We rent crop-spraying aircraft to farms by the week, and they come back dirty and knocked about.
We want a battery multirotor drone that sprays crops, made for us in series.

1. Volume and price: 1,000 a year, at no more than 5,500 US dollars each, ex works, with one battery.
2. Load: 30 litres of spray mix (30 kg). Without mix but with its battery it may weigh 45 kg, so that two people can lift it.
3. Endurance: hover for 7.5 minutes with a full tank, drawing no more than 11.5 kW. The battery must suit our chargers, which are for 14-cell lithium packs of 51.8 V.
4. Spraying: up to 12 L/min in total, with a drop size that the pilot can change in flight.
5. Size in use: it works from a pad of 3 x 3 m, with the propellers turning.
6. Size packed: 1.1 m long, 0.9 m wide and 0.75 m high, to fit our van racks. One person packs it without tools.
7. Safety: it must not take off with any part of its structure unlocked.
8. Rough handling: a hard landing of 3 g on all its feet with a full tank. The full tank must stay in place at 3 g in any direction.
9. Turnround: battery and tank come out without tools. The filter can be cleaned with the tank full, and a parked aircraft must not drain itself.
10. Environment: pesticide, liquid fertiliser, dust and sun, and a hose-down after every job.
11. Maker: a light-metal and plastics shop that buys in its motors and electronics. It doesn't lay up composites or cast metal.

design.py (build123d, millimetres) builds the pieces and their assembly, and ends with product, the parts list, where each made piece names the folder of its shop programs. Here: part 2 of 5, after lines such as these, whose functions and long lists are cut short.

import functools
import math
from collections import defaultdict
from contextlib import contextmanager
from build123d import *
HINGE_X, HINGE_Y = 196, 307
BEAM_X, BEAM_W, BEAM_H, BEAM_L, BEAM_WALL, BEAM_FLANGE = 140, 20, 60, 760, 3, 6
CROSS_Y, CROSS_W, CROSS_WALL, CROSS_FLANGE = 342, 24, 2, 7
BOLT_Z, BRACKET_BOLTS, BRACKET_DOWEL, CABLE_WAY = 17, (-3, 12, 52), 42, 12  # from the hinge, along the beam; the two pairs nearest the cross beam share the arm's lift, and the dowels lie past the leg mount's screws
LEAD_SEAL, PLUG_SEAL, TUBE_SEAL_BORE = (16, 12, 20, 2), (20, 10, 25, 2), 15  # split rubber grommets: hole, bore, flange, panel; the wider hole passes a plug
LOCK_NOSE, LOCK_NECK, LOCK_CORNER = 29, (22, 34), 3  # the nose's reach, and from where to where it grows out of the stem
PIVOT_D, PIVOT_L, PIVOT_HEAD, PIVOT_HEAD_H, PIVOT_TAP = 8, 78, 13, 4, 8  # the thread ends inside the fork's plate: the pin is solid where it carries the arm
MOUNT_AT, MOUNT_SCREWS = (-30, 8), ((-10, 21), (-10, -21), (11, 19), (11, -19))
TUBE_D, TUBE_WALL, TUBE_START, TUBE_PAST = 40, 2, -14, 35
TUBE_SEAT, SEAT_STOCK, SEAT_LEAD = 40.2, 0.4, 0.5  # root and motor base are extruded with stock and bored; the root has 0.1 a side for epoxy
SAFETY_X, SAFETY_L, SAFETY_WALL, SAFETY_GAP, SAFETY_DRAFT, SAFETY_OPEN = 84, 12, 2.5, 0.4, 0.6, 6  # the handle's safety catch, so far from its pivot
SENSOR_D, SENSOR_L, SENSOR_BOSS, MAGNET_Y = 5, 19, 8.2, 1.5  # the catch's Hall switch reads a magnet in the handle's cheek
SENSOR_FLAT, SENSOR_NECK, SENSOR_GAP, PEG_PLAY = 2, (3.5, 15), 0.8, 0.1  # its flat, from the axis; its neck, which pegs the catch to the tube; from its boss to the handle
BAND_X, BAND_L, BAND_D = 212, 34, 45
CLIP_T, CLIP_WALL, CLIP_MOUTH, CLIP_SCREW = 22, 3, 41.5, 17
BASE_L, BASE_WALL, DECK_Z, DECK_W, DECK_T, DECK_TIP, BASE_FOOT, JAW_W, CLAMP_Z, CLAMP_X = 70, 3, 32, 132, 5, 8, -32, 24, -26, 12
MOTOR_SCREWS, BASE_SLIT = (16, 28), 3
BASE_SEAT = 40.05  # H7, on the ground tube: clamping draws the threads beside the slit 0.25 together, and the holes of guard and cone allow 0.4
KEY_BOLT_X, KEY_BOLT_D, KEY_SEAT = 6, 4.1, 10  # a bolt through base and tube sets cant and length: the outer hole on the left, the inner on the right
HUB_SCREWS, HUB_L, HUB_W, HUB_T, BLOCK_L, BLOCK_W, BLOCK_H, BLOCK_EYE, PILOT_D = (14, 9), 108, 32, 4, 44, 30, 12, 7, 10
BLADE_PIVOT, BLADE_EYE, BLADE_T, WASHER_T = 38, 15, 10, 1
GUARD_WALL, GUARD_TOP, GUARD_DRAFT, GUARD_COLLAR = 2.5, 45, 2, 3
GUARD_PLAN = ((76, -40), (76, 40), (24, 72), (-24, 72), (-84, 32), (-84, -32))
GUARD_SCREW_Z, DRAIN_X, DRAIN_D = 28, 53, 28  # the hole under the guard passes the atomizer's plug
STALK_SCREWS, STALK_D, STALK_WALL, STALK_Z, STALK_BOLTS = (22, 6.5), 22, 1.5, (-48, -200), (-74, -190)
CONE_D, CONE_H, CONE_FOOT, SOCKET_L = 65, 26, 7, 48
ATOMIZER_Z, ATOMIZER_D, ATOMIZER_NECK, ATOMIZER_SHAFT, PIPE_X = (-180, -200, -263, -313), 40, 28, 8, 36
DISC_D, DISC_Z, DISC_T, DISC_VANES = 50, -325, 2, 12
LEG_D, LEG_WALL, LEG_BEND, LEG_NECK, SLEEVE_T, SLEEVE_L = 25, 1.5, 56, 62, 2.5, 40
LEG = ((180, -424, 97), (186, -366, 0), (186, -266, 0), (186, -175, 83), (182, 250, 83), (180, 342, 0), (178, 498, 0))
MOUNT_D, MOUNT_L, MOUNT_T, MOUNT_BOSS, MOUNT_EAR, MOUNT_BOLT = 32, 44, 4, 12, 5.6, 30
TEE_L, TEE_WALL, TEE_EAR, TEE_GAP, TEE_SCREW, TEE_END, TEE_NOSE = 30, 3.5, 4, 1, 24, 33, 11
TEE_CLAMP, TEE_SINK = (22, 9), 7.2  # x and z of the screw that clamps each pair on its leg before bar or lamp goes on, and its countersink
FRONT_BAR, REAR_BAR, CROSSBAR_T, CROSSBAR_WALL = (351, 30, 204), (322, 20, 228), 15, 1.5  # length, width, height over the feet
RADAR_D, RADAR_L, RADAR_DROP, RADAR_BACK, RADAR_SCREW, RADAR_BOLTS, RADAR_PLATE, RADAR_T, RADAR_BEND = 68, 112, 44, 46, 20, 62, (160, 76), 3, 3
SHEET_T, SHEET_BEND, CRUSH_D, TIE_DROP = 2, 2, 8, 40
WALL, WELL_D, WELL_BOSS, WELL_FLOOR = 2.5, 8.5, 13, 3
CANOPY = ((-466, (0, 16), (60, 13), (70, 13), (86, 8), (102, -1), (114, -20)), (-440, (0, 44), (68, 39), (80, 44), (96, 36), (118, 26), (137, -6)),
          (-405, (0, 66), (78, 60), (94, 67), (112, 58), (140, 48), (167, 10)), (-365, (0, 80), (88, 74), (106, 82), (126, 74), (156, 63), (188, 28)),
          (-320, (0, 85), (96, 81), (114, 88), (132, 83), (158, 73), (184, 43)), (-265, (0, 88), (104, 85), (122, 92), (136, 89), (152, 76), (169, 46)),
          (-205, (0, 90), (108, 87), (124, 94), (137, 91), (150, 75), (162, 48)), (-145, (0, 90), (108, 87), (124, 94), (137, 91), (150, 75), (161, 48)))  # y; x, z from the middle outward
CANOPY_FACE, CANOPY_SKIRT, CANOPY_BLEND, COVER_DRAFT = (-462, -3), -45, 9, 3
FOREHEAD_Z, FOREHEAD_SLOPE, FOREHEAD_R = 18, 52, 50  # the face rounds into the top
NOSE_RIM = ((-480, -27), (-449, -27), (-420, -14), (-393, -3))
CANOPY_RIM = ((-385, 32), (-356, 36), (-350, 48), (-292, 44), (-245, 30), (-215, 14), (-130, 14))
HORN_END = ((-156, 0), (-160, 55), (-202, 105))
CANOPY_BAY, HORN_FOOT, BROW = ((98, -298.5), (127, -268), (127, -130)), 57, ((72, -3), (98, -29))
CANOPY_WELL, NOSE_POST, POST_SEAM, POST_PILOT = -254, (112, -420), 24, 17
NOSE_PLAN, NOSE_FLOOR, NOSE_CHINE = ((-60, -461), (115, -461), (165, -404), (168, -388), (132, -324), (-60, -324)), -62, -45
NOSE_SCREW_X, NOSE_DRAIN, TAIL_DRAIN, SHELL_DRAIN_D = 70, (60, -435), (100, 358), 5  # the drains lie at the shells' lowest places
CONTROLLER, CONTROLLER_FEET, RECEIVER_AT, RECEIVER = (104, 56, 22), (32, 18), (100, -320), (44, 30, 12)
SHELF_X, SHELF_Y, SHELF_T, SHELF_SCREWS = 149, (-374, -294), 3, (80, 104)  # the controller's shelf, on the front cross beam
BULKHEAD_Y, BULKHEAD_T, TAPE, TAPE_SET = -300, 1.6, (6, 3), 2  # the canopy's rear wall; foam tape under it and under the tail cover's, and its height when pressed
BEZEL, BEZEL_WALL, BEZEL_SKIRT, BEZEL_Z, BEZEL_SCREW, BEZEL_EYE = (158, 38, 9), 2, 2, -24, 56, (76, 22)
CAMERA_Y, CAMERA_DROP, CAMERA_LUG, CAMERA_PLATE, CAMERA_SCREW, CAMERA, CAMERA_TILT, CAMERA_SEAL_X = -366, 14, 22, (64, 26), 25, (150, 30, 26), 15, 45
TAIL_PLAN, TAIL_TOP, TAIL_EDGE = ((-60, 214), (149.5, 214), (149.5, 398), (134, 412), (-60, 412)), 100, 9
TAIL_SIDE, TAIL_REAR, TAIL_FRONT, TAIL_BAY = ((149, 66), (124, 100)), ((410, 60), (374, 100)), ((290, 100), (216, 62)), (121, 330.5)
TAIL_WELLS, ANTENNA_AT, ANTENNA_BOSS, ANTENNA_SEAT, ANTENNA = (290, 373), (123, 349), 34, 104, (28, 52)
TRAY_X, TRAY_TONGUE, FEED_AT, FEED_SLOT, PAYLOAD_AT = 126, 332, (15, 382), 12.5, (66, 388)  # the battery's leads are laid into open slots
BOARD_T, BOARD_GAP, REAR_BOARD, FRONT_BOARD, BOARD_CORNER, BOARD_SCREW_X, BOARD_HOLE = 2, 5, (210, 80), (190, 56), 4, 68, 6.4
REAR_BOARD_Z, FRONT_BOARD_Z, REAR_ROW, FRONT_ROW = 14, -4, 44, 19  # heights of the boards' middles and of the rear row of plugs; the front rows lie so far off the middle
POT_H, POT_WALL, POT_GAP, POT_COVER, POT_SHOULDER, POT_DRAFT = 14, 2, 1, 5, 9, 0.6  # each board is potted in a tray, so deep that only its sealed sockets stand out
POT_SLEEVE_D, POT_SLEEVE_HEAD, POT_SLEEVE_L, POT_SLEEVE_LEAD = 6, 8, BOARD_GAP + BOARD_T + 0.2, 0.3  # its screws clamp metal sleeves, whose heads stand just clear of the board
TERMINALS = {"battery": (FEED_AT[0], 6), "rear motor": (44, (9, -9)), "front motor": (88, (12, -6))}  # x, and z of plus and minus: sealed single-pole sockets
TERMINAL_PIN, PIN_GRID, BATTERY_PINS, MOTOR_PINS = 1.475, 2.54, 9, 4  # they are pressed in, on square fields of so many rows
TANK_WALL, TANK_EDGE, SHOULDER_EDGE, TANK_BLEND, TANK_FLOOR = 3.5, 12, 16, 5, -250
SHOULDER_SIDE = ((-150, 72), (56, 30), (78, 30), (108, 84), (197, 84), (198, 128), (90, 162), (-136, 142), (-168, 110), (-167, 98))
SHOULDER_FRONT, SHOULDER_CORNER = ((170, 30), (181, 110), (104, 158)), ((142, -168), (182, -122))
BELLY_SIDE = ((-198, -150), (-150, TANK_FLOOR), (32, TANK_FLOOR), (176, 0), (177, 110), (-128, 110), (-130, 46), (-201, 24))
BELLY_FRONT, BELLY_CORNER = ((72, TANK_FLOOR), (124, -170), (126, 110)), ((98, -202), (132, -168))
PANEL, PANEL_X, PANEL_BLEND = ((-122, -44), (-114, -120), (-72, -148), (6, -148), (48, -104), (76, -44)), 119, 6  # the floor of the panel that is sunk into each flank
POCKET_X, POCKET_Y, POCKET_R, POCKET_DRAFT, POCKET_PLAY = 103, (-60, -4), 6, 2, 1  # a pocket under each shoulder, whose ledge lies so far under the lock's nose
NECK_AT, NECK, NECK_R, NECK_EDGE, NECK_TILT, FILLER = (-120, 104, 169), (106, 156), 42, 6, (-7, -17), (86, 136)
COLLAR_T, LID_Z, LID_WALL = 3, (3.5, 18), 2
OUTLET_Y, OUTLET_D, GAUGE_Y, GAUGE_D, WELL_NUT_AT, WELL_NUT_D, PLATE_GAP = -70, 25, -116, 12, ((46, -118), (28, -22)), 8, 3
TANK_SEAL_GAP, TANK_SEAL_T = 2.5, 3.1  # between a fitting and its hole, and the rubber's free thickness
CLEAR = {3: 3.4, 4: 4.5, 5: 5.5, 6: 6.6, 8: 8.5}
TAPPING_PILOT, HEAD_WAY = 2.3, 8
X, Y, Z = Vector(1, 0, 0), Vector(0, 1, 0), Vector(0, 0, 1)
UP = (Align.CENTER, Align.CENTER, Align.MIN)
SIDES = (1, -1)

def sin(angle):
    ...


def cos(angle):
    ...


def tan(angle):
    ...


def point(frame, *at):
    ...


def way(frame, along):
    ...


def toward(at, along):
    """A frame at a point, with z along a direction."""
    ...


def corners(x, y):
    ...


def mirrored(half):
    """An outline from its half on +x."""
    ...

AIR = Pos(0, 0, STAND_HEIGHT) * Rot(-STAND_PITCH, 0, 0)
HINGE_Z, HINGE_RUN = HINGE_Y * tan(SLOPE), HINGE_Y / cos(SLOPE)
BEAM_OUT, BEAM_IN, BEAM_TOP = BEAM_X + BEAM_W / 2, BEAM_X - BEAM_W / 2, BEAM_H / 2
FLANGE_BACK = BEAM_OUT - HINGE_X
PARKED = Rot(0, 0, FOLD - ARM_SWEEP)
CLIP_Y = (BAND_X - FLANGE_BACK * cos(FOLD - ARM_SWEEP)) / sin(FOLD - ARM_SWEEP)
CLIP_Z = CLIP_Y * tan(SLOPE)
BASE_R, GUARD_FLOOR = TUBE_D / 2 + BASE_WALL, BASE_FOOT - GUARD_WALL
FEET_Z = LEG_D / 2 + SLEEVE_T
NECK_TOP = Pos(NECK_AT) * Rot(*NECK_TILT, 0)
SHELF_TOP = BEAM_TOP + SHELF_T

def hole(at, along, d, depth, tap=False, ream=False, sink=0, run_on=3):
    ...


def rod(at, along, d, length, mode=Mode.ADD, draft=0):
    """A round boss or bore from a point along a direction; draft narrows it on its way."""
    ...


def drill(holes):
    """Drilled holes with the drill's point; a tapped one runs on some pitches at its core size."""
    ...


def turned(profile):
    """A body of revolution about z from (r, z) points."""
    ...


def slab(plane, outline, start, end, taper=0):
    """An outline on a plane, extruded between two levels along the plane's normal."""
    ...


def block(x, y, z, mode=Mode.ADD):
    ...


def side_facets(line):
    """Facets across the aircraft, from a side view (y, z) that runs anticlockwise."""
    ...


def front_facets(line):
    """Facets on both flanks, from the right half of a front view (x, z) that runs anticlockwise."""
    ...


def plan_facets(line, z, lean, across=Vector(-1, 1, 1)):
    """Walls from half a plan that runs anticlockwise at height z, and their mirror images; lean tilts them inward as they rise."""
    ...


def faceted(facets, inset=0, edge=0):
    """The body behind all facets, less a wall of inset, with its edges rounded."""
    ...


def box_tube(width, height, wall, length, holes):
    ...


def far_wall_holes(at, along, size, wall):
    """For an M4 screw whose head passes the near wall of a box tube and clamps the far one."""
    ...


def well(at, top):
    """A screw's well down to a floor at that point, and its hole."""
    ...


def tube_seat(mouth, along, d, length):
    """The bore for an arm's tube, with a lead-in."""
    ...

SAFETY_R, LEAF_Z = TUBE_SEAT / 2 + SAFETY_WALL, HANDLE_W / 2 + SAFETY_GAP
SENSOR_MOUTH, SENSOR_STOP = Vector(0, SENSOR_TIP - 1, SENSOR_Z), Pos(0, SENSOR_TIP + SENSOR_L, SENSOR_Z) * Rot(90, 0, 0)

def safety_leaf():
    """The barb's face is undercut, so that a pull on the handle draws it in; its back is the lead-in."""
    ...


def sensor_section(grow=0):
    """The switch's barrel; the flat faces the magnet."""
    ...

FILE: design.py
def sensor_seat():
    """Its flat keys the switch, and the switch's shoulder stops on its floor."""
    with BuildPart() as p:
        extrude(SENSOR_STOP * sensor_section(PEG_PLAY / 2), SENSOR_STOP.position.Y - SENSOR_MOUTH.Y, taper=-0.5)
        rod(SENSOR_STOP.position, Y, SENSOR_NECK[0] + 0.25, SENSOR_NECK[1], draft=0.5)  # it narrows to the neck's size and 0.05 at the tube
        for s in SIDES:
            rod((0, 0, 0), X * s, TUBE_SEAT, SAFETY_L, Mode.SUBTRACT, -SAFETY_DRAFT)
    return p.part


def make_safety_catch():
    with BuildPart() as p:
        for s in SIDES:
            rod((0, 0, 0), X * s, 2 * SAFETY_R, SAFETY_L / 2, draft=SAFETY_DRAFT)
            add(slab(Plane.YZ, safety_leaf(), 0, s * SAFETY_L / 2, SAFETY_DRAFT))
        rod(SENSOR_MOUTH, Y, SENSOR_BOSS, -SENSOR_MOUTH.Y - TUBE_D / 4)
        chamfer(p.edges().filter_by(GeomType.CIRCLE).filter_by(lambda e: (e.arc_center - SENSOR_MOUTH).length < 0.01), 0.6)
        for s in SIDES:
            rod((0, 0, 0), X * s, TUBE_SEAT, SAFETY_L, Mode.SUBTRACT, -SAFETY_DRAFT)
        add(sensor_seat(), mode=Mode.SUBTRACT)
    return p.part


def make_arm_band():
    with BuildPart() as p:
        with BuildSketch(Plane.YZ):
            Circle(BAND_D / 2)
            Circle(TUBE_D / 2 - 0.1, mode=Mode.SUBTRACT)
        extrude(amount=BAND_L / 2, both=True)
    return p.part


# The clip is drawn in the section of the parked arm: x toward the outside, y toward the beam's level, z along the arm.
CLIP_IN_BRACKET = PARKED * Plane(origin=(BAND_X + CLIP_T / 2, 0, 0), x_dir=-Y, z_dir=-X).location
CLIP_FOOT = Plane(CLIP_IN_BRACKET.inverse() * toward((FLANGE_BACK, CLIP_Y, CLIP_Z), X))


CLIP_REACH, CLIP_DRAFT, CLIP_PAD = CLIP_FOOT.origin.X, 0.7, 5
CLIP_JAW = ((0, -CLIP_MOUTH / 2), (9, -CLIP_MOUTH / 2), (22, -26), (22, -29.5), (9, -25.8), (-4, -26.3), (-15, -22.3), (-33, -8))
CLIP_OUTLINE = (*CLIP_JAW, (CLIP_REACH - 6, CLIP_Z - 40), (CLIP_REACH - 6, CLIP_Z + 25), (CLIP_REACH + CLIP_PAD, CLIP_Z + 25), (CLIP_REACH + CLIP_PAD, CLIP_Z - 23), (-24, 31), *((x, -y) for x, y in reversed(CLIP_JAW[:6])))
CLIP_POCKET = ((-8, 23.8), (-24.5, 27.5), (CLIP_REACH + 3.5, CLIP_Z - 26), (CLIP_REACH + 3.5, CLIP_Z - 42), (-30.8, -5.5), (-16, -17))


def clip_room():
    """The pocket that leaves an even rim and web."""
    with BuildPart() as p:
        add(slab(Plane.XY, CLIP_POCKET, 0, CLIP_T - CLIP_WALL, CLIP_DRAFT))
        rod((0, 0, 0), Z, BAND_D + 2 * CLIP_WALL, CLIP_T, Mode.SUBTRACT, -CLIP_DRAFT)
    return p.part


def clip_holes(hand):
    flip = lambda v: Vector(v.X, hand * v.Y, v.Z)
    return [hole(flip(CLIP_FOOT.origin + Y * k + CLIP_FOOT.z_dir * (CLIP_PAD + 0.2)), -CLIP_FOOT.z_dir, CLEAR[4], 8, sink=10.4) for k in (CLIP_SCREW, -CLIP_SCREW)]


def parking_clip(hand, drilled=True):
    with BuildPart() as p:
        add(slab(Plane.XY, CLIP_OUTLINE, 0, CLIP_T, CLIP_DRAFT))
        rod((0, 0, 0), Z, BAND_D, CLIP_T, Mode.SUBTRACT, -CLIP_DRAFT)
        split(bisect_by=CLIP_FOOT)
        add(clip_room(), mode=Mode.SUBTRACT)
        if hand < 0:
            mirror(about=Plane.XZ, mode=Mode.REPLACE)
        if drilled:
            drill(clip_holes(hand))
    return p.part


def make_parking_clip_left():
    return parking_clip(1)


def make_parking_clip_right():
    return parking_clip(-1)


# ---------------------------------------------------------------- motor head

def guard_flank(z):
    """How far the inside of the guard's flank stands from the arm's plane."""
    return GUARD_PLAN[2][1] - GUARD_WALL / cos(GUARD_DRAFT) - (GUARD_TOP - z) * tan(GUARD_DRAFT)


def motor_base_section():
    with BuildSketch(Plane.YZ) as s:
        low = DECK_Z - DECK_TIP
        Polygon(*mirrored([(JAW_W / 2, BASE_FOOT), (JAW_W / 2, -KEY_SEAT / 2), (BASE_R, -KEY_SEAT / 2), (BASE_R, KEY_SEAT / 2), (TUBE_D / 2 - 1, DECK_Z - DECK_T),
                           (DECK_W / 2 - 14, DECK_Z - DECK_T), (DECK_W / 2 - 11, low), (guard_flank(low), low), (guard_flank(DECK_Z), DECK_Z)]), align=None)
        Circle(BASE_R)
        Circle(BASE_SEAT / 2 - SEAT_STOCK, mode=Mode.SUBTRACT)
    return s.sketch


DECK_CORNER = ((BASE_L / 2, 54), (12, 70))
GUARD_SCREW_WAY = [Vector(0, -s * cos(GUARD_DRAFT), sin(GUARD_DRAFT)) for s in SIDES]


def motor_base_holes():
    holes = [hole((x, y, DECK_Z), -Z, CLEAR[4], DECK_T + 1) for x, y in corners(*MOTOR_SCREWS)]
    holes += [hole((x, y, BASE_FOOT), Z, 3, 7.5, tap=True) for x, y in corners(*STALK_SCREWS)]
    holes += [hole((s * CLAMP_X, JAW_W / 2, CLAMP_Z), -Y, CLEAR[4], JAW_W + 1) for s in SIDES]
    holes += [hole((s * KEY_BOLT_X, BASE_R, 0), -Y, KEY_BOLT_D, 2 * BASE_R + 1) for s in SIDES]
    return holes + [hole((0, s * guard_flank(GUARD_SCREW_Z), GUARD_SCREW_Z), along, 3, 8.5, tap=True) for s, along in zip(SIDES, GUARD_SCREW_WAY)]


def make_motor_base():
    with BuildPart() as p:
        extrude(motor_base_section(), BASE_L / 2, both=True)
        tube_seat(X * -BASE_L / 2, X, BASE_SEAT, BASE_L)
        block((-BASE_L, BASE_L), (-BASE_SLIT / 2, BASE_SLIT / 2), (BASE_FOOT, 0), Mode.SUBTRACT)
        for i, j in corners(1, 1):
            add(slab(Plane.XY, [(i * x, j * y) for x, y in (*DECK_CORNER, (BASE_L / 2, DECK_CORNER[1][1]))], 10, 40), mode=Mode.SUBTRACT)
        drill(motor_base_holes())
    return p.part


GUARD_SCOOP, GUARD_CHIN, GUARD_PANEL = ((40, GUARD_FLOOR), (70, 16)), ((38, GUARD_FLOOR), (74, -16)), ((27, -30), (19, 14), (13, 20))


def guard_body(inset=0):
    across = Vector(1, -1, 1)
    facets = plan_facets(GUARD_PLAN, GUARD_TOP, -GUARD_DRAFT, across) + [(Z * GUARD_FLOOR, -Z), (Z * (GUARD_TOP + 20), Z)]
    (y0, z0), (y1, z1) = GUARD_SCOOP
    facets += [(Vector(0, s * y0, z0), Vector(0, s * (z1 - z0), y0 - y1)) for s in SIDES]
    (x0, z0), (x1, z1) = GUARD_CHIN
    return faceted(facets + [(Vector(x0, 0, z0), Vector(z1 - z0, 0, x0 - x1))], inset, 6)


def guard_holes():
    return [hole(Vector(0, s * guard_flank(GUARD_SCREW_Z), GUARD_SCREW_Z) - along * GUARD_WALL, along, CLEAR[3], GUARD_WALL + 1) for s, along in zip(SIDES, GUARD_SCREW_WAY)]


def guard_notch(grow=0):
    """The way of the arm's tube through the inner wall."""
    with BuildPart() as p:
        with BuildSketch(Plane.YZ.offset(-100)):
            r = TUBE_D / 2 + 1 + grow
            Circle(r)
            Polygon(*mirrored([(r * cos(6), -r * sin(6)), (r * cos(6) + 60 * tan(6), 60)]), align=None)
        extrude(amount=30)
    return p.part


def make_motor_guard(drilled=True):
    with BuildPart() as p:
        add(guard_notch(GUARD_COLLAR))
        split(bisect_by=Plane(origin=(GUARD_PLAN[-1][0] - GUARD_COLLAR, 0, GUARD_TOP), z_dir=(cos(1), 0, sin(1))))
        add(guard_body())
        split(bisect_by=Plane.XY.offset(GUARD_TOP), keep=Keep.BOTTOM)
        add(guard_notch(), mode=Mode.SUBTRACT)
        face = Plane(origin=(GUARD_PLAN[0][0], 0, GUARD_TOP), x_dir=Y, z_dir=(cos(GUARD_DRAFT), 0, -sin(GUARD_DRAFT))).shift_origin((GUARD_PLAN[0][0] - GUARD_TOP * tan(GUARD_DRAFT), 0, 0))
        add(slab(face, mirrored(GUARD_PANEL), -0.8, 3), mode=Mode.SUBTRACT)
        for x, y in corners(*STALK_SCREWS):
            rod((x, y, GUARD_FLOOR - 1), Z, CLEAR[3], 5, Mode.SUBTRACT)
        rod((DRAIN_X, 0, GUARD_FLOOR - 1), Z, DRAIN_D, 22, Mode.SUBTRACT, 1)
        add(guard_body(GUARD_WALL), mode=Mode.SUBTRACT)
        if drilled:
            drill(guard_holes())
    return p.part


def hub_holes(top, depth):
    return [hole((x, y, top), -Z, CLEAR[4], depth) for x, y in corners(*HUB_SCREWS)] + [hole(Z * top, -Z, PILOT_D + 0.1, depth)]


def hub_plate_outline():
    with BuildSketch() as s:
        SlotOverall(HUB_L, HUB_W)
        Circle(PILOT_D / 2 + 0.05, mode=Mode.SUBTRACT)
        with Locations(*corners(*HUB_SCREWS)):
            Circle(CLEAR[4] / 2, mode=Mode.SUBTRACT)
        with GridLocations(2 * BLADE_PIVOT, 0, 2, 1):
            Circle(PIVOT_D / 2, mode=Mode.SUBTRACT)
    return s.sketch


def make_hub_plate():
    with BuildPart() as p:
        extrude(hub_plate_outline(), HUB_T)
    return p.part


def hub_block_holes():
    return hub_holes(BLOCK_H, BLOCK_H + 1) + [hole((0, BLOCK_W / 2, BLOCK_H / 2), -Y, BLOCK_EYE, BLOCK_W + 1)]


def make_hub_block():
    with BuildPart() as p:
        Box(BLOCK_L, BLOCK_W, BLOCK_H, align=UP)
        drill(hub_block_holes())
    return p.part


BLADE_WASHER_D = 28


def make_blade_washer():
    with BuildPart() as p:
        with BuildSketch():
            Circle(BLADE_WASHER_D / 2)
            Circle(PIVOT_D / 2 + 0.1, mode=Mode.SUBTRACT)
        extrude(amount=WASHER_T)
    return p.part


# The stalk's cone hangs from z = 0.
SOCKET_D, SOCKET_STOP = STALK_D + 2 * 3, STALK_Z[0] - GUARD_FLOOR


def stalk_cone_room():
    with BuildPart() as p:
        slant = (CONE_D - SOCKET_D) / 2 / (CONE_H - CONE_FOOT)
        inner = CONE_D / 2 - WALL * math.hypot(1, slant)
        add(turned([(SOCKET_D / 2, 0), (inner + 0.3, 0), (inner, -CONE_FOOT), (SOCKET_D / 2 + 1.5, -CONE_FOOT - (inner - SOCKET_D / 2 - 1.5) / slant), (SOCKET_D / 2 + 0.3, -CONE_FOOT - (inner - SOCKET_D / 2 - 1.5) / slant)]))
        for x, y in corners(*STALK_SCREWS):
            rod((x, y, 0), -Z, 9, CONE_H, Mode.SUBTRACT, -0.7)
        rod((0, 0, 0), -Z, STALK_D - 1, -SOCKET_STOP - WALL, draft=1)
    return p.part


def stalk_cone_holes():
    return [hole((0, SOCKET_D / 2, STALK_BOLTS[0] - GUARD_FLOOR), -Y, CLEAR[3], SOCKET_D + 1)]


def make_stalk_cone(drilled=True):
    with BuildPart() as p:
        add(turned([(0, 0), (CONE_D / 2 + 0.1, 0), (CONE_D / 2, -CONE_FOOT), (SOCKET_D / 2 + 0.3, -CONE_H), (SOCKET_D / 2, -SOCKET_L), (STALK_D / 2 + 0.35, -SOCKET_L), (STALK_D / 2 + 0.03, SOCKET_STOP), (0, SOCKET_STOP)]))
        for x, y in corners(*STALK_SCREWS):
            rod((x, y, -CONE_FOOT), -Z, 6.5, CONE_H, Mode.SUBTRACT, -0.7)
            rod((x, y, 0), -Z, CLEAR[3], CONE_FOOT, Mode.SUBTRACT, -0.7)
        add(stalk_cone_room(), mode=Mode.SUBTRACT)
        if drilled:
            drill(stalk_cone_holes())
    return p.part


def stalk_holes():
    return [hole((0, STALK_D / 2, z), -Y, CLEAR[3], STALK_D + 1) for z in STALK_BOLTS]


def make_stalk():
    with BuildPart() as p:
        with BuildSketch(Plane.XY.offset(STALK_Z[1])):
            Circle(STALK_D / 2)
            Circle(STALK_D / 2 - STALK_WALL, mode=Mode.SUBTRACT)
        extrude(amount=STALK_Z[0] - STALK_Z[1])
        drill(stalk_holes())
    return p.part


DISC_HUB, DISC_HUB_H, DISC_VANE, SHAFT_FLAT = 12, 8, (1.4, 3), 3


def make_spray_disc():
    with BuildPart() as p:
        rod((0, 0, 0), Z, DISC_D, DISC_T, draft=2)
        rod(Z * DISC_T, Z, DISC_HUB, DISC_HUB_H - DISC_T, draft=1)
        with BuildSketch(Plane.XY.offset(DISC_T)):
            with PolarLocations(DISC_D / 2 - 6, DISC_VANES):
                Rectangle(10, DISC_VANE[0])
        extrude(amount=DISC_VANE[1], taper=2)
        with BuildSketch(Plane.XY.offset(DISC_T)):
            Circle(ATOMIZER_SHAFT / 2 + 0.02)
            with Locations((SHAFT_FLAT + 0.02, 0)):
                Rectangle(5, 10, align=(Align.MIN, Align.CENTER), mode=Mode.SUBTRACT)
        extrude(amount=DISC_HUB_H, taper=-0.6, mode=Mode.SUBTRACT)
        rod((0, 0, 0), Z, CLEAR[3], DISC_T, Mode.SUBTRACT)
    return p.part


# ---------------------------------------------------------------- landing gear

def leg_mount_place(side, end):
    """Under the hinge bracket, on that side and at that end (-1 is the nose)."""
    return AIR * Pos(side * (HINGE_X + MOUNT_AT[0]), end * (HINGE_Y - MOUNT_AT[1]), end * HINGE_Z - PIVOT_L / 2) * Rot(0, 0, 90 - 90 * side)


def leg_points():
    """The corners of the left leg's centre line, from the front mount to the rear one. The right leg is the same, mirrored."""
    front, rear = leg_mount_place(1, -1), leg_mount_place(1, 1)
    return [point(front, 0, 0, -MOUNT_T), point(front, 0, 0, -LEG_NECK), *(Vector(x, y, z + FEET_Z) for x, y, z in LEG), point(rear, 0, 0, -LEG_NECK), point(rear, 0, 0, -MOUNT_T)]


def leg_holes(side):
    at = [leg_mount_place(side, end) for end in SIDES]
    return [hole(point(m, LEG_D / 2, 0, -MOUNT_BOLT), way(m, -X), CLEAR[4], LEG_D + 1) for m in at]


def leg_path(side):
    """Straights and bends, as (start, end) and (start, middle, end)."""
    p = [Vector(side * v.X, v.Y, v.Z) for v in leg_points()]
    path, at = [], p[0]
    for a, b, c in zip(p, p[1:], p[2:]):
        u, v = (b - a).normalized(), (c - b).normalized()
        half = u.get_angle(v) / 2
        start, end = b - u * LEG_BEND * tan(half), b + v * LEG_BEND * tan(half)
        path += [(at, start), (start, b + (v - u).normalized() * LEG_BEND * (1 / cos(half) - 1), end)]
        at = end
    return path + [(at, p[-1])]


def leg(side):
    path = leg_path(side)
    with BuildPart() as p:
        with BuildLine() as line:
            for run in path:
                Line(*run) if len(run) == 2 else ThreePointArc(*run)
        with BuildSketch(Plane(origin=path[0][0], z_dir=path[0][1] - path[0][0])):
            Circle(LEG_D / 2)
            Circle(LEG_D / 2 - LEG_WALL, mode=Mode.SUBTRACT)
        sweep(path=line.wire())
        drill(leg_holes(side))
    return p.part


def make_leg_left():
    return leg(1)


def make_leg_right():
    return leg(-1)


def leg_mount_holes():
    return [hole((MOUNT_D / 2 + 0.5, 0, -MOUNT_BOLT), -X, CLEAR[4], MOUNT_D + 2)]


def make_leg_mount(drilled=True):
    with BuildPart() as p:
        with BuildSketch():
            with Locations(*MOUNT_SCREWS):
                Circle(MOUNT_EAR)
            with Locations(MOUNT_SCREWS[0]):
                Rectangle(MOUNT_EAR, 2 * MOUNT_EAR)
            Circle(MOUNT_D / 2 + 0.6)
            make_hull()
        extrude(amount=MOUNT_T, dir=-Z, taper=1)
        rod((0, 0, 0), -Z, MOUNT_D + 0.8, MOUNT_L, draft=0.6)
        for x, y in MOUNT_SCREWS:
            rod((x, y, 0), -Z, 10, MOUNT_BOSS, draft=1)
            rib = Plane(origin=(0, 0, 0), x_dir=(x, y, 0), z_dir=-Z)
            add(slab(rib, [(0, -3), (math.hypot(x, y), -3), (math.hypot(x, y), 3), (0, 3)], 0, MOUNT_BOSS, 1))
            rod((x, y, 0), -Z, CLEAR[4], MOUNT_BOSS, Mode.SUBTRACT, -0.6)
        rod(Z * -MOUNT_T, -Z, LEG_D + 0.3, MOUNT_L, Mode.SUBTRACT, -0.55)
        if drilled:
            drill(leg_mount_holes())
    return p.part

TEE_R, TEE_DRAFT = LEG_D / 2 + TEE_WALL, 0.8
TEE_GRIP = 2 * TEE_EAR + TEE_GAP


def tee_holes(ear_y):
    """The clamp screw's head is sunk into the tee's flat."""
    top = ear_y + TEE_EAR
    return [hole((TEE_SCREW, top, 0), -Y, CLEAR[4], TEE_EAR + 1), hole((TEE_CLAMP[0], top, TEE_CLAMP[1]), -Y, CLEAR[3], TEE_EAR + 1, sink=TEE_SINK if top == TEE_R else 0)]


# Tee and strap part across the leg, so that each goes on from the side. Opposite their ears they hook together; the hook's x points outward.
TEE_HOOK, HOOK_PIVOT, HOOK_SWING, STRAP_HEEL = Plane(Rot(0, 0, 240)), (16.4, -4.2), 30, 9
TEE_LIP = ((14, -0.5), (19, -0.5), (19, -4.7), HOOK_PIVOT, (14, -4.2))
STRAP_CLAW = ((14, 0.5), (19.3, 0.5), (19.3, -4.8), HOOK_PIVOT, (16.4, -7), (20.5, -8.2), (22.8, -5.7), (22.8, 2), (20.5, 4.2), (13, 7))


def tee_half(side, ear_y, heel, hook, drilled):
    """Half of a P-shaped clamp about z, on that side of the hook, with an ear from that height and so far out."""
    top = ear_y + TEE_EAR
    slit = [(0, 0), (TEE_END, 0), (TEE_END, ear_y), (0, ear_y)] if side < 0 else [(0, 0), (heel, 0), (heel, top), (TEE_END, top), (TEE_END, TEE_END), (0, TEE_END)]
    with BuildPart() as p:
        for s in SIDES:
            rod((0, 0, 0), Z * s, 2 * TEE_R, TEE_L / 2, draft=TEE_DRAFT)
        for s in SIDES:
            add(slab(TEE_HOOK, [(-20, side * 0.5), (20, side * 0.5), (20, -side * 20), (-20, -side * 20)], 0, s * TEE_L, -TEE_DRAFT), mode=Mode.SUBTRACT)
            add(slab(Plane.XY, slit, 0, s * TEE_L, -TEE_DRAFT), mode=Mode.SUBTRACT)
        for s in SIDES:
            add(slab(Plane.XY, [(heel, ear_y), (TEE_END, ear_y), (TEE_END, top), (heel, top)], 0, s * TEE_L / 2, TEE_DRAFT))
            add(slab(TEE_HOOK, hook, 0, s * TEE_L / 2, TEE_DRAFT))
        with BuildSketch(Plane.XZ):
            with Locations((TEE_END, 0)):
                RectangleRounded(3 * TEE_END, TEE_L, TEE_NOSE, align=(Align.MAX, Align.CENTER))
        extrude(amount=2 * TEE_R, both=True, mode=Mode.INTERSECT)
        for s in SIDES:
            rod((0, 0, 0), Z * s, LEG_D, TEE_L, Mode.SUBTRACT, -TEE_DRAFT)
        if drilled:
            drill(tee_holes(ear_y))
    return p.part


def make_tee(drilled=True):
    """The bar lies on its flat, toward +y."""
    return tee_half(-1, TEE_R - TEE_EAR, 0, TEE_LIP, drilled)


def make_tee_strap(drilled=True):
    return tee_half(1, TEE_R - TEE_GRIP, STRAP_HEEL, STRAP_CLAW, drilled)


def tee_places(run, height, back):
    """The left and the right tee on a straight of the legs (run: its first corner), at a height over the feet; their flats face back (1) or forward (-1)."""
    a, b = leg_points()[run:run + 2]
    at, along = a + (b - a) * ((height + FEET_Z - a.Z) / (b.Z - a.Z)), (b - a).normalized()
    flat = along.cross(X).normalized()
    flat *= math.copysign(1, flat.Y * back)
    out = []
    for s in SIDES:
        axis = Vector(s * along.X, along.Y, along.Z)
        ear = flat.cross(axis) * math.copysign(1, -s * flat.cross(axis).X)
        out.append(Plane(origin=(s * at.X, at.Y, at.Z), x_dir=ear, z_dir=ear.cross(flat)).location)
    return out


FRONT_TEES, REAR_TEES, LAMP_TEES = tee_places(1, FRONT_BAR[2], 1), tee_places(8, REAR_BAR[2], -1), tee_places(2, LEG[0][2] / 2, -1)


def crossbar_place(tees):
    """x along the bar, y through it away from the tees."""
    screw, flat = point(tees[0], TEE_SCREW, TEE_R + CROSSBAR_T / 2, 0), way(tees[0], Y)
    return Plane(origin=(0, screw.Y, screw.Z), x_dir=X, z_dir=X.cross(flat)).location


def crossbar_holes(tees, more=()):
    holes = [hole((point(tee, TEE_SCREW, 0, 0).X, CROSSBAR_T / 2, 0), -Y, CLEAR[4], CROSSBAR_T + 1) for tee in tees]
    return holes + [h for x in more for s in SIDES for h in far_wall_holes((s * x, -CROSSBAR_T / 2, 0), Y, CROSSBAR_T, CROSSBAR_WALL)]


def make_front_crossbar():
    return box_tube(CROSSBAR_T, FRONT_BAR[1], CROSSBAR_WALL, FRONT_BAR[0], crossbar_holes(FRONT_TEES, [RADAR_BOLTS]))


def make_rear_crossbar():
    return box_tube(CROSSBAR_T, REAR_BAR[1], CROSSBAR_WALL, REAR_BAR[0], crossbar_holes(REAR_TEES))


def make_crush_sleeve():
    """It stands between a crossbar's walls, so that the tee's screw clamps through solid metal."""
    with BuildPart() as p:
        with BuildSketch():
            Circle(CRUSH_D / 2)
            Circle(CRUSH_D / 2 - CROSSBAR_WALL, mode=Mode.SUBTRACT)
        extrude(amount=CROSSBAR_T / 2 - CROSSBAR_WALL, both=True)
    return p.part


SLEEVE_SLIT, SLEEVE_GRIP = 14, 0.3


def sleeve_section():
    with BuildSketch(Plane.ZX) as s:
        Circle(FEET_Z)
        Circle(LEG_D / 2 - SLEEVE_GRIP, mode=Mode.SUBTRACT)
        Rectangle(FEET_Z + 1, SLEEVE_SLIT, align=(Align.MIN, Align.CENTER), mode=Mode.SUBTRACT)
    return s.sketch


def make_skid_sleeve():
    with BuildPart() as p:
        extrude(sleeve_section(), SLEEVE_L / 2, both=True)
    return p.part


# The radar's bracket lies on the back of the front crossbar, in that bar's frame, and its shelf is level.
RADAR_FOLD = way(crossbar_place(FRONT_TEES), -Z).get_angle(Y)
RADAR_SHELF = Pos(0, CROSSBAR_T / 2 + RADAR_T + RADAR_BEND, -RADAR_DROP + 12) * Rot(RADAR_FOLD - 90, 0, 0) * Pos(0, 0, -RADAR_BEND - RADAR_T)
RADAR_AT = RADAR_BACK - 8


def radar_upright():
    """x across, y up from the start of the bend."""
    top = RADAR_DROP - 12
    with BuildSketch() as s:
        Polygon(*mirrored([(RADAR_PLATE[1] / 2, 0), (RADAR_PLATE[1] / 2, 4), (RADAR_PLATE[0] / 2, top - 10), (RADAR_PLATE[0] / 2, top + 14)]), align=None)
        fillet(s.vertices().filter_by(lambda v: abs(v.X) > RADAR_PLATE[1]), 5)
        with Locations(*((k * RADAR_BOLTS, top) for k in SIDES)):
            Circle(CLEAR[4] / 2, mode=Mode.SUBTRACT)
    return s.sketch


def radar_shelf():
    """x across, y back from the end of the bend."""
    with BuildSketch() as s:
        Rectangle(RADAR_PLATE[1], RADAR_AT, align=(Align.CENTER, Align.MIN))
        with Locations((0, RADAR_AT)):
            Circle(RADAR_PLATE[1] / 2)
            Circle(5, mode=Mode.SUBTRACT)
            with PolarLocations(RADAR_SCREW, 3, 90):
                Circle(CLEAR[4] / 2, mode=Mode.SUBTRACT)
    return s.sketch


def make_radar_bracket():
    with BuildPart() as p:
        back, start = CROSSBAR_T / 2, 12 - RADAR_DROP
        extrude(Pos(0, back, start) * Rot(90, 0, 0) * radar_upright(), RADAR_T, dir=Y)
        with BuildSketch(Plane.XY.offset(start)):
            with Locations((0, back)):
                Rectangle(RADAR_PLATE[1], RADAR_T, align=(Align.CENTER, Align.MIN))
        revolve(axis=Axis((0, back + RADAR_T + RADAR_BEND, start), X), revolution_arc=RADAR_FOLD)
        extrude(RADAR_SHELF * radar_shelf(), RADAR_T, dir=way(RADAR_SHELF, Z))
    return p.part


# ---------------------------------------------------------------- covers

def canopy_section(k, wall):
    """Half of row k, with the skirt below it, moved inward by a wall that is measured square to the skin."""
    rows = [[*row[1:], (row[-1][0] + (row[-1][1] - CANOPY_SKIRT) * tan(COVER_DRAFT), CANOPY_SKIRT)] for row in CANOPY]
    before, after = max(k - 1, 0), min(k + 1, len(rows) - 1)
    if not wall:
        return rows[k]
    lines = []
    for i, (a, b) in enumerate(zip(rows[k], rows[k][1:])):
        out = Vector(a[1] - b[1], b[0] - a[0]).normalized()
        moved = (Vector(*rows[after][i]) + Vector(*rows[after][i + 1]) - Vector(*rows[before][i]) - Vector(*rows[before][i + 1])) / 2
        lines.append((out, out.dot(Vector(*a)) - wall * math.hypot(1, out.dot(moved) / (CANOPY[after][0] - CANOPY[before][0]))))
    lines = [(X, 0), *lines, (Y, CANOPY_SKIRT - 1)]
    meet = lambda n, c, m, d: ((c * m.Y - d * n.Y) / (n.X * m.Y - n.Y * m.X), (d * n.X - c * m.X) / (n.X * m.Y - n.Y * m.X))
    exact = [meet(*a, *b) for a, b in zip(lines, lines[1:])]
    square = [Vector(*p) + (a[0] + b[0]) * ((a[1] - a[0].dot(Vector(*p)) + b[1] - b[0].dot(Vector(*p))) / (a[0] + b[0]).length ** 2) for p, a, b in zip(rows[k], lines, lines[1:])]
    return [exact[0], *((v.X, v.Y) for v in square[1:-2]), *exact[-2:]]


@functools.cache
def canopy_body(wall=0):
    with BuildPart() as p:
        for k, row in enumerate(CANOPY):
            half = canopy_section(k, wall)
            with BuildSketch(Plane.XZ.offset(-row[0])) as s:
                with BuildLine():
                    crown = (-half[1][0], half[1][1])
                    ThreePointArc(crown, (0, half[0][1]), half[1])
                    Polyline(*mirrored(half[1:]))
                make_face()
                for i, at in enumerate(half[1:-1]):
                    ends = [s.vertices().sort_by_distance((side * at[0], at[1]))[0] for side in SIDES]
                    fillet(ends, CANOPY_BLEND + (-wall if i else wall))
        loft()
        with BuildSketch(Plane.YZ) as s:
            foot, knee = ((CANOPY_FACE[0] + (z - CANOPY_FACE[1]) * tan(COVER_DRAFT), z) for z in (CANOPY_SKIRT - 10, FOREHEAD_Z))
            Polygon(knee, foot, (0, foot[1]), (0, knee[1] - knee[0] * tan(FOREHEAD_SLOPE)), align=None)
            fillet(s.vertices().sort_by_distance(knee)[0], FOREHEAD_R)
            if wall:
                offset(amount=-wall, mode=Mode.REPLACE)
        extrude(amount=250, both=True, mode=Mode.INTERSECT)
    return p.part


def bulkhead(half_width, top):
    """The wall behind the controller; it stands on a foam tape on the shelf."""
    return slab(Plane.XY, mirrored([(half_width, BULKHEAD_Y + j * BULKHEAD_T / 2) for j in SIDES]), SHELF_TOP + TAPE_SET, top, -0.55)


def under_rim(rim):
    """All that lies below the seam between canopy and nose shell, which rises over the bezel; the canopy's two feet and its bulkhead reach down to the frame."""
    with BuildPart() as p:
        add(slab(Plane.YZ, [(-520, NOSE_RIM[0][1]), *NOSE_RIM[1:], *rim, (rim[-1][0], -120), (-520, -120)], -240, 240))
        add(slab(Plane.XZ, mirrored(BROW), 520, -NOSE_RIM[1][0] + 3))
        for s in SIDES:
            rod((s * BEAM_X, CANOPY_WELL, BEAM_TOP), Z, WELL_BOSS + 1, 10, Mode.SUBTRACT, -0.55)
        add(bulkhead(SHELF_X, 50), mode=Mode.SUBTRACT)
    return p.part


def canopy_bay(grow=0):
    """The room between the horns and behind them; grown, it leaves them an inner wall and an end wall."""
    end = side_facets([HORN_END[2], HORN_END[1]])
    with BuildPart() as p:
        add(faceted(plan_facets([(-1, CANOPY_BAY[0][1]), *CANOPY_BAY], HORN_FOOT, -COVER_DRAFT), -grow))
        add(faceted(end, -grow))
        block((-200, 200), (BULKHEAD_Y - 10, CANOPY_BAY[-1][1]), (HORN_FOOT, HORN_END[-1][1]), Mode.INTERSECT)
    return p.part


def canopy_room():
    with BuildPart() as p:
        add(canopy_body(WALL))
        add([bulkhead(200, 100), canopy_bay(WALL)], mode=Mode.SUBTRACT)
        for s in SIDES:
            rod((s * BEAM_X, CANOPY_WELL, BEAM_TOP), Z, WELL_BOSS, 70, Mode.SUBTRACT, -0.55)
            rod((s * NOSE_POST[0], NOSE_POST[1], POST_SEAM), Z, 6.2, 60, Mode.SUBTRACT, -0.55)
            rod((s * NOSE_POST[0], NOSE_POST[1], POST_SEAM), Z, TAPPING_PILOT + 0.15, POST_PILOT, draft=0.55)
    return p.part


def canopy_outside():
    with BuildPart() as p:
        add(canopy_body())
        add(canopy_bay(), mode=Mode.SUBTRACT)
        add(slab(Plane.YZ, [*HORN_END, (-120, HORN_END[-1][1]), (-120, HORN_END[0][1])], -200, 200), mode=Mode.SUBTRACT)
        for s in SIDES:
            well((s * BEAM_X, CANOPY_WELL, BEAM_TOP), 100)
    return p.part


def make_canopy():
    with BuildPart() as p:
        add(canopy_outside())
        add(canopy_room(), mode=Mode.SUBTRACT)
        add(under_rim(CANOPY_RIM), mode=Mode.SUBTRACT)
    return p.part


SHELL_RIM = ((-383, -BEAM_TOP), (-300, -BEAM_TOP))
NOSE_FACE = Plane(origin=Vector(0, NOSE_PLAN[0][1] + (CANOPY_FACE[1] - BEZEL_Z) * tan(COVER_DRAFT), BEZEL_Z), x_dir=X, z_dir=(0, -cos(COVER_DRAFT), -sin(COVER_DRAFT)))


def nose_body(inset=0):
    facets = plan_facets(NOSE_PLAN, CANOPY_FACE[1], -COVER_DRAFT) + plan_facets(NOSE_PLAN[:4], NOSE_CHINE + 3, -42)
    return faceted(facets + [(Z * NOSE_FLOOR, -Z), (Z * (POST_SEAM + 12), Z)], inset, 5)


def nose_wells():
    """Floors of the wells whose screws go up into the canopy and the cross beam."""
    return [Vector(s * x, y, z) for s in SIDES for x, y, z in ((*NOSE_POST, POST_SEAM), (NOSE_SCREW_X, -CROSS_Y, -BEAM_TOP))]


def grommet_seat(size, at):
    """A recess in a floor, whose underside is at that point, leaves the grommet's panel thickness."""
    rod(Vector(at) + Z * size[3], Z, size[2] + 2, WALL, draft=-10)


def nose_room():
    with BuildPart() as p:
        add(nose_body(WALL))
        for s in SIDES:
            grommet_seat(PLUG_SEAL, (s * CAMERA_SEAL_X, CAMERA_Y, NOSE_FLOOR))
        for at in nose_wells():
            rod(at, -Z, WELL_BOSS, 90, Mode.SUBTRACT, -0.55)
    return p.part


def nose_holes():
    return [hole(NOSE_FACE.from_local_coords((s * BEZEL_SCREW, 0, 0)), -NOSE_FACE.z_dir, 3.2, WALL + 1) for s in SIDES]


def make_nose_shell(drilled=True):
    with BuildPart() as p:
        add(nose_body())
        for at in nose_wells():
            rod(at - Z * WELL_FLOOR, -Z, WELL_D, 90, Mode.SUBTRACT, -0.55)
            rod(at + Z, -Z, CLEAR[4] if at.Z == -BEAM_TOP else 3.2, WELL_FLOOR + 2, Mode.SUBTRACT)
        for s in SIDES:
            rod((s * CAMERA_SCREW, CAMERA_Y, NOSE_FLOOR - 1), Z, CLEAR[3], WALL + 2, Mode.SUBTRACT)
            rod((s * CAMERA_SEAL_X, CAMERA_Y, NOSE_FLOOR - 1), Z, PLUG_SEAL[0], WALL + 2, Mode.SUBTRACT)
            rod((s * NOSE_DRAIN[0], NOSE_DRAIN[1], NOSE_FLOOR - 1), Z, SHELL_DRAIN_D, WALL + 2, Mode.SUBTRACT)
        add(nose_room(), mode=Mode.SUBTRACT)
        add(nose_seam(), mode=Mode.INTERSECT)
        if drilled:
            drill(nose_holes())
    return p.part


def nose_seam():
    """The seam, with room for the two posts that stand above it."""
    with BuildPart() as p:
        add(under_rim(SHELL_RIM))
        for s in SIDES:
            rod((s * NOSE_POST[0], NOSE_POST[1], POST_SEAM), -Z, WELL_BOSS + 4, POST_SEAM - NOSE_RIM[0][1])
    return p.part


def controller_shelf_outline():
    with BuildSketch() as s:
        with Locations((0, sum(SHELF_Y) / 2)):
            RectangleRounded(2 * SHELF_X, SHELF_Y[1] - SHELF_Y[0], 3)
        with Locations(*((k * x, -CROSS_Y) for x in SHELF_SCREWS for k in SIDES)):
            Circle(CLEAR[4] / 2, mode=Mode.SUBTRACT)
        with Locations(*((x, y - CROSS_Y) for x, y in corners(*CONTROLLER_FEET))):
            Circle(CLEAR[3] / 2, mode=Mode.SUBTRACT)
    return s.sketch


def make_controller_shelf():
    with BuildPart() as p:
        extrude(controller_shelf_outline(), SHELF_T)
    return p.part


def bezel_body(inset=0):
    """A short skirt, and above it a slope to the face."""
    with BuildPart() as p:
        with BuildSketch():
            SlotOverall(BEZEL[0] - 2 * inset, BEZEL[1] - 2 * inset)
        extrude(amount=BEZEL_SKIRT, taper=1)
        extrude(p.faces().sort_by(Axis.Z)[-1], BEZEL[2] - BEZEL_SKIRT - inset, taper=20)
    return p.part


def bezel_room():
    with BuildPart() as p:
        add(bezel_body(BEZEL_WALL))
        for s in SIDES:
            rod((s * BEZEL_SCREW, 0, 0), Z, 6.5, BEZEL[2], Mode.SUBTRACT, -1)
            rod((s * BEZEL_SCREW, 0, 0), Z, TAPPING_PILOT, BEZEL[2] - 1.5)
    return p.part


def make_nose_bezel():
    with BuildPart() as p:
        add(bezel_body())
        with BuildSketch(Plane.XY.offset(BEZEL[2])):
            SlotOverall(*BEZEL_EYE)
        extrude(amount=1.5, taper=20)
        with BuildSketch(Plane.XY.offset(BEZEL[2] + 1.5)):
            SlotOverall(BEZEL_EYE[0] - 7, BEZEL_EYE[1] - 7)
        extrude(amount=-1.5, taper=20, mode=Mode.SUBTRACT)
        add(bezel_room(), mode=Mode.SUBTRACT)
    return p.part


CAMERA_EAR = 4


def camera_bracket_holes():
    return [hole((CAMERA_LUG / 2 + CAMERA_EAR, 0, -CAMERA_DROP), -X, 4.2, CAMERA_LUG + 2 * CAMERA_EAR + 1)]


def make_camera_bracket(drilled=True):
    with BuildPart() as p:
        with BuildSketch():
            RectangleRounded(*CAMERA_PLATE, 6)
        extrude(amount=-WALL, taper=2)
        for s in SIDES:
            with BuildSketch(Plane.XY.offset(-WALL)):
                with Locations((s * (CAMERA_LUG + CAMERA_EAR) / 2, 0)):
                    Rectangle(CAMERA_EAR + 0.22, 14)
            extrude(amount=WALL - CAMERA_DROP - 6, taper=0.55)
            rod((s * CAMERA_SCREW, 0, 0), -Z, CLEAR[3], WALL, Mode.SUBTRACT)
        chamfer(p.edges().filter_by(Axis.X).group_by(Axis.Z)[0], 3)
        if drilled:
            drill(camera_bracket_holes())
    return p.part


def tail_body(inset=0):
    facets = plan_facets(TAIL_PLAN, BEAM_TOP, COVER_DRAFT) + front_facets(TAIL_SIDE) + side_facets(TAIL_REAR) + side_facets(TAIL_FRONT)
    with BuildPart() as p:
        add(faceted(facets + [(Z * TAIL_TOP, Z), (Z * 10, -Z)], inset, TAIL_EDGE))
        for s in SIDES:
            rod((s * ANTENNA_AT[0], ANTENNA_AT[1], ANTENNA_SEAT - inset), -Z, ANTENNA_BOSS - 2 * inset, 45, draft=-4)
    return p.part


def battery_bay(grow=0):
    with BuildPart() as p:
        add(slab(Plane.XY, mirrored([(TAIL_BAY[0] + grow, 200), (TAIL_BAY[0] + grow, TAIL_BAY[1] + grow)]), BEAM_TOP - 5, TAIL_TOP + 5, -1))
    return p.part


def tail_tape_room():
    """The bay's rear wall stands on a foam tape on the cross beam."""
    return slab(Plane.XY, mirrored([(TAIL_TAPE / 2 + 0.2, TAIL_BAY[1] + j) for j in (-1, TAPE[0])]), BEAM_TOP, BEAM_TOP + TAPE_SET)


TAIL_TAPE = 248


def tail_room():
    with BuildPart() as p:
        add(tail_body(WALL))
        add(battery_bay(WALL), mode=Mode.SUBTRACT)
        for s in SIDES:
            for y in TAIL_WELLS:
                rod((s * BEAM_X, y, BEAM_TOP), Z, WELL_BOSS, 70, Mode.SUBTRACT, -0.55)
                add(slab(Plane.XY, [(s * (BEAM_X + i), y + j) for i, j in ((0, -4), (12, -4), (12, 4), (0, 4))], BEAM_TOP, BEAM_TOP + 70, -0.55), mode=Mode.SUBTRACT)
    return p.part


def make_tail_cover():
    with BuildPart() as p:
        add(tail_body())
        add([battery_bay(), tail_tape_room()], mode=Mode.SUBTRACT)
        for s in SIDES:
            rod((s * ANTENNA_AT[0], ANTENNA_AT[1], ANTENNA_SEAT + 1), -Z, CLEAR[8], WALL + 2, Mode.SUBTRACT)
            for y in TAIL_WELLS:
                well((s * BEAM_X, y, BEAM_TOP), TAIL_TOP)
        add(tail_room(), mode=Mode.SUBTRACT)
        split(bisect_by=Plane.XY.offset(BEAM_TOP))
    return p.part


TRAY_FLOOR, TRAY_TOP = -BEAM_TOP - WALL, BEAM_TOP - 0.5
TRAY_PLAN = ((-60, TRAY_TONGUE - 20), (149.5, TRAY_TONGUE - 20), *TAIL_PLAN[2:])


def tail_shell_body(inset=0):
    return faceted(plan_facets(TRAY_PLAN, BEAM_TOP, -COVER_DRAFT) + [(Z * TRAY_FLOOR, -Z), (Z * 50, Z)], inset, WALL + 1)


def tail_shell_room():
    with BuildPart() as p:
        add(tail_shell_body(WALL))
        for s in SIDES:
            grommet_seat(LEAD_SEAL, (s * FEED_AT[0], FEED_AT[1], TRAY_FLOOR))
        grommet_seat(PLUG_SEAL, (*PAYLOAD_AT, TRAY_FLOOR))
    return p.part


def tail_shell_cutout():
    """Room for the side beams and the battery's cradle."""
    end = BEAM_L / 2 + 2.5
    return slab(Plane.XY, mirrored([(170, 280), (170, end), (TRAY_X, end), (TRAY_X, TRAY_TONGUE + 24), (NOSE_SCREW_X + 14, TRAY_TONGUE)]), 40, -40, 1)


def make_tail_shell():
    with BuildPart() as p:
        add(tail_shell_body())
        split(bisect_by=Plane.XY.offset(TRAY_TOP), keep=Keep.BOTTOM)
        add(tail_shell_cutout(), mode=Mode.SUBTRACT)
        for s in SIDES:
            rod((s * NOSE_SCREW_X, CROSS_Y, TRAY_FLOOR - 1), Z, CLEAR[4], WALL + 2, Mode.SUBTRACT)
            rod((s * FEED_AT[0], FEED_AT[1], TRAY_FLOOR - 1), Z, LEAD_SEAL[0], WALL + 2, Mode.SUBTRACT)
            block((s * FEED_AT[0] - FEED_SLOT / 2, s * FEED_AT[0] + FEED_SLOT / 2), (TRAY_TONGUE - 5, FEED_AT[1]), (TRAY_FLOOR - 1, TRAY_FLOOR + WALL), Mode.SUBTRACT)
            rod((s * TAIL_DRAIN[0], TAIL_DRAIN[1], TRAY_FLOOR - 1), Z, SHELL_DRAIN_D, WALL + 2, Mode.SUBTRACT)
        rod((*PAYLOAD_AT, TRAY_FLOOR - 1), Z, PLUG_SEAL[0], WALL + 2, Mode.SUBTRACT)
        add(tail_shell_room(), mode=Mode.SUBTRACT)
    return p.part


def board_screws(lift):
    return [(x, y - lift) for x, y in corners(BOARD_SCREW_X, BOLT_Z)]


def board_outline(size, grow=0):
    with BuildSketch() as s:
        RectangleRounded(size[0] + 2 * grow, size[1] + 2 * grow, BOARD_CORNER + grow)
    return s.sketch


def board(size, lift):
    with BuildPart() as p:
        with BuildSketch():
            add(board_outline(size))
            with Locations(*board_screws(lift)):
                Circle(BOARD_HOLE / 2, mode=Mode.SUBTRACT)
        extrude(amount=BOARD_T)
    return p.part


def pin_field(rows):
    line = [(k - (rows - 1) / 2) * PIN_GRID for k in range(rows)]
    return [(x, y) for x in line for y in line]


def make_rear_board():
    fields = [(*TERMINALS["battery"], BATTERY_PINS), *((x, z, MOTOR_PINS) for x, poles in (TERMINALS["rear motor"], TERMINALS["front motor"]) for z in poles)]
    with BuildPart() as p:
        add(board(REAR_BOARD, REAR_BOARD_Z))
        with BuildSketch():
            with Locations(*((s * x + i, z - REAR_BOARD_Z + j) for x, z, rows in fields for s in SIDES for i, j in pin_field(rows))):
                Circle(TERMINAL_PIN / 2)
        extrude(amount=BOARD_T, mode=Mode.SUBTRACT)
    return p.part


def make_front_board():
    return board(FRONT_BOARD, FRONT_BOARD_Z)


def board_tray_room(size, lift):
    """The board lies on four bosses."""
    with BuildPart() as p:
        extrude(Pos(0, 0, POT_WALL) * board_outline(size, POT_GAP), POT_H - POT_WALL, taper=-POT_DRAFT)
        for x, y in board_screws(lift):
            rod((x, y, 0), Z, POT_SHOULDER, BOARD_GAP, Mode.SUBTRACT, POT_DRAFT)
    return p.part


def board_tray(size, lift):
    with BuildPart() as p:
        extrude(board_outline(size, POT_GAP + POT_WALL), POT_H, taper=-POT_DRAFT)
        add(board_tray_room(size, lift), mode=Mode.SUBTRACT)
        for x, y in board_screws(lift):
            rod((x, y, 0), Z, POT_SLEEVE_D + 0.05, BOARD_GAP, Mode.SUBTRACT, -POT_DRAFT)
    return p.part


def make_rear_board_tray():
    return board_tray(REAR_BOARD, REAR_BOARD_Z)


def make_front_board_tray():
    return board_tray(FRONT_BOARD, FRONT_BOARD_Z)


def make_board_sleeve():
    """It stands on the cross beam, passes tray and board, and is potted with them: neither the screw's force nor its threadlocker reaches the plastic."""
    r, lead = POT_SLEEVE_D / 2, POT_SLEEVE_LEAD
    with BuildPart() as p:
        add(turned([(0, 0), (r - lead, 0), (r, lead), (r, POT_SLEEVE_L), (POT_SLEEVE_HEAD / 2, POT_SLEEVE_L), (POT_SLEEVE_HEAD / 2, POT_H), (0, POT_H)]))
        rod((0, 0, 0), Z, CLEAR[3], POT_H, Mode.SUBTRACT)
    return p.part


def potting(size, lift):
    """As poured round the board; it closes on the parts and on the walls of the sockets."""
    with BuildPart() as p:
        add(board_tray_room(size, lift))
        split(bisect_by=Plane.XY.offset(BOARD_GAP + BOARD_T + POT_COVER), keep=Keep.BOTTOM)
        extrude(Pos(0, 0, BOARD_GAP) * board_outline(size), BOARD_T, mode=Mode.SUBTRACT)
        for x, y in board_screws(lift):
            rod((x, y, BOARD_GAP), Z, POT_SLEEVE_D, POT_H, Mode.SUBTRACT)
            rod((x, y, POT_SLEEVE_L), Z, POT_SLEEVE_HEAD, POT_H, Mode.SUBTRACT)
    return p.part


# ---------------------------------------------------------------- tank

def sharp_edges(part):
    """The edges at which two faces meet in a crease."""
    normals = defaultdict(list)
    for face in part.faces():
        for edge in face.edges():
            normals[edge].append(face.normal_at(edge @ 0.5))
    return [edge for edge, pair in normals.items() if pair[0].get_angle(pair[-1]) > 1]


def tank_lobe(side_view, hollow, facets, edge, inset):
    """A side view with one hollow corner, drawn across the aircraft, cut to its facets and rounded."""
    with BuildPart() as p:
        with BuildSketch(Plane.YZ) as s:
            Polygon(*side_view, align=None)
            if inset:
                offset(amount=-inset, kind=Kind.INTERSECTION, mode=Mode.REPLACE)
            fillet(s.vertices().sort_by_distance(side_view[hollow])[0], 2 * TANK_BLEND + inset)
        extrude(amount=250, both=True)
        add(faceted(facets, inset), mode=Mode.INTERSECT)
        fillet(sharp_edges(p.part), edge - inset)
    return p.part


def tank_neck(inset):
    with BuildPart() as p:
        with BuildSketch(Plane.XY.offset(NECK_AT[2] - 68)):
            with Locations(NECK_AT[:2]):
                RectangleRounded(NECK[0] + 6 - 2 * inset, NECK[1] + 6 - 2 * inset, NECK_R + 3 - inset)
        extrude(amount=120, taper=2)
        split(bisect_by=Plane(NECK_TOP).offset(-inset), keep=Keep.BOTTOM)
        fillet(p.faces().sort_by(Axis.Z)[-1].edges(), NECK_EDGE - inset)
    return p.part


def tank_panel(side, inset):
    """The room of a sunk panel, whose rim slopes at 45 degrees."""
    rim = [(at + X * side * PANEL_X, out.normalized() - X * side) for at, out in side_facets([*PANEL, PANEL[0]])]
    return faceted([*rim, (X * side * PANEL_X, X * -side), (X * side * BEAM_OUT, X * side)], -inset, PANEL_BLEND)


def tank_pocket(side, inset):
    """The room for a lock's nose. It reaches up into the shoulder, whose underside becomes its roof."""
    tip, draft = X * side * (BEAM_X - LOCK_NOSE), X * -side * tan(POCKET_DRAFT)
    walls = [(tip + Z * (BEAM_TOP - POCKET_PLAY), draft - Z), (tip + Y * POCKET_Y[0], draft - Y), (tip + Y * POCKET_Y[1], draft + Y)]
    return faceted([*walls, (Z * SHOULDER_SIDE[0][1], Z), (X * side * POCKET_X, X * -side), (X * side * BEAM_OUT, X * side)], -inset, POCKET_R)


@functools.cache
def tank_body(inset=0):
    shoulder = tank_lobe(SHOULDER_SIDE, 3, front_facets(SHOULDER_FRONT) + plan_facets(SHOULDER_CORNER, 92, 2), SHOULDER_EDGE, inset)
    with BuildPart() as belly:
        add(tank_lobe(BELLY_SIDE, 6, front_facets(BELLY_FRONT) + plan_facets(BELLY_CORNER, 40, -1), TANK_EDGE, inset))
        add([tank_pocket(s, inset) for s in SIDES], mode=Mode.SUBTRACT)
        fillet(sharp_edges(belly.part), POCKET_R - inset)
    with BuildPart() as p:
        add(shoulder)
        for lobe in (belly.part, tank_neck(inset)):
            add(lobe)
            fillet(sharp_edges(p.part), TANK_BLEND + inset)
        add([tank_panel(s, inset) for s in SIDES], mode=Mode.SUBTRACT)
        fillet(sharp_edges(p.part), PANEL_BLEND - inset)
    return p.part


def tank_holes():
    at = [(0, OUTLET_Y, OUTLET_D + 2 * TANK_SEAL_GAP), (0, GAUGE_Y, GAUGE_D + 2 * TANK_SEAL_GAP), *((s * x, y, WELL_NUT_D) for x, y in WELL_NUT_AT for s in SIDES)]
    return [hole((x, y, TANK_FLOOR), Z, d, TANK_WALL + 2) for x, y, d in at]


FILLER_R = NECK_R - (NECK[0] - FILLER[0]) / 2


def filler_outline(grow=0):
    with BuildSketch() as s:
        RectangleRounded(FILLER[0] + 2 * grow, FILLER[1] + 2 * grow, FILLER_R + grow)
    return s.sketch


def make_tank():
    with BuildPart() as p:
        add(tank_body())
        add(tank_body(TANK_WALL), mode=Mode.SUBTRACT)
        extrude(NECK_TOP * filler_outline(), TANK_WALL + 1, both=True, mode=Mode.SUBTRACT)
        drill(tank_holes())
    return p.part


# Collar, lid and gasket share the frame of the neck's top; their outlines are grown from that of the opening.
FILLER_DRAFT, FILLER_END = 0.6, FILLER[1] / 2
COLLAR_GROW, COLLAR_SPIGOT, COLLAR_WALL, COLLAR_PLAY, RIM_Z = 13.5, 9, 3, 0.3, 14
LEDGE_Z, LEDGE_W, GASKET, GASKET_T, GASKET_STRETCH = -6, 3, (-6.5, 3), 3, 0.3  # the ledge carries the strainer, and the rim sinks a third into the gasket
LID_GROW, LID_DRAFT, LID_CEILING, VENT_D = 16, 4, LID_Z[1] - LID_WALL, 12

LID_PIVOT, LID_EAR, LID_LUG, LID_KNUCKLE, TONGUE = (FILLER_END + 22, 9), (8, 11), (11.3, 14.8), 4.5, (40, 5)  # the hinge is behind; the open lid lies on the end of its tongue
CATCH_W, CATCH_GROW, CATCH_PLAY, TAB_W, TAB_SLIT, TAB_KNEE, TAB_TIP = 11, 15.8, 0.1, 22, 2, -3, (20, -11)  # the latch is in front
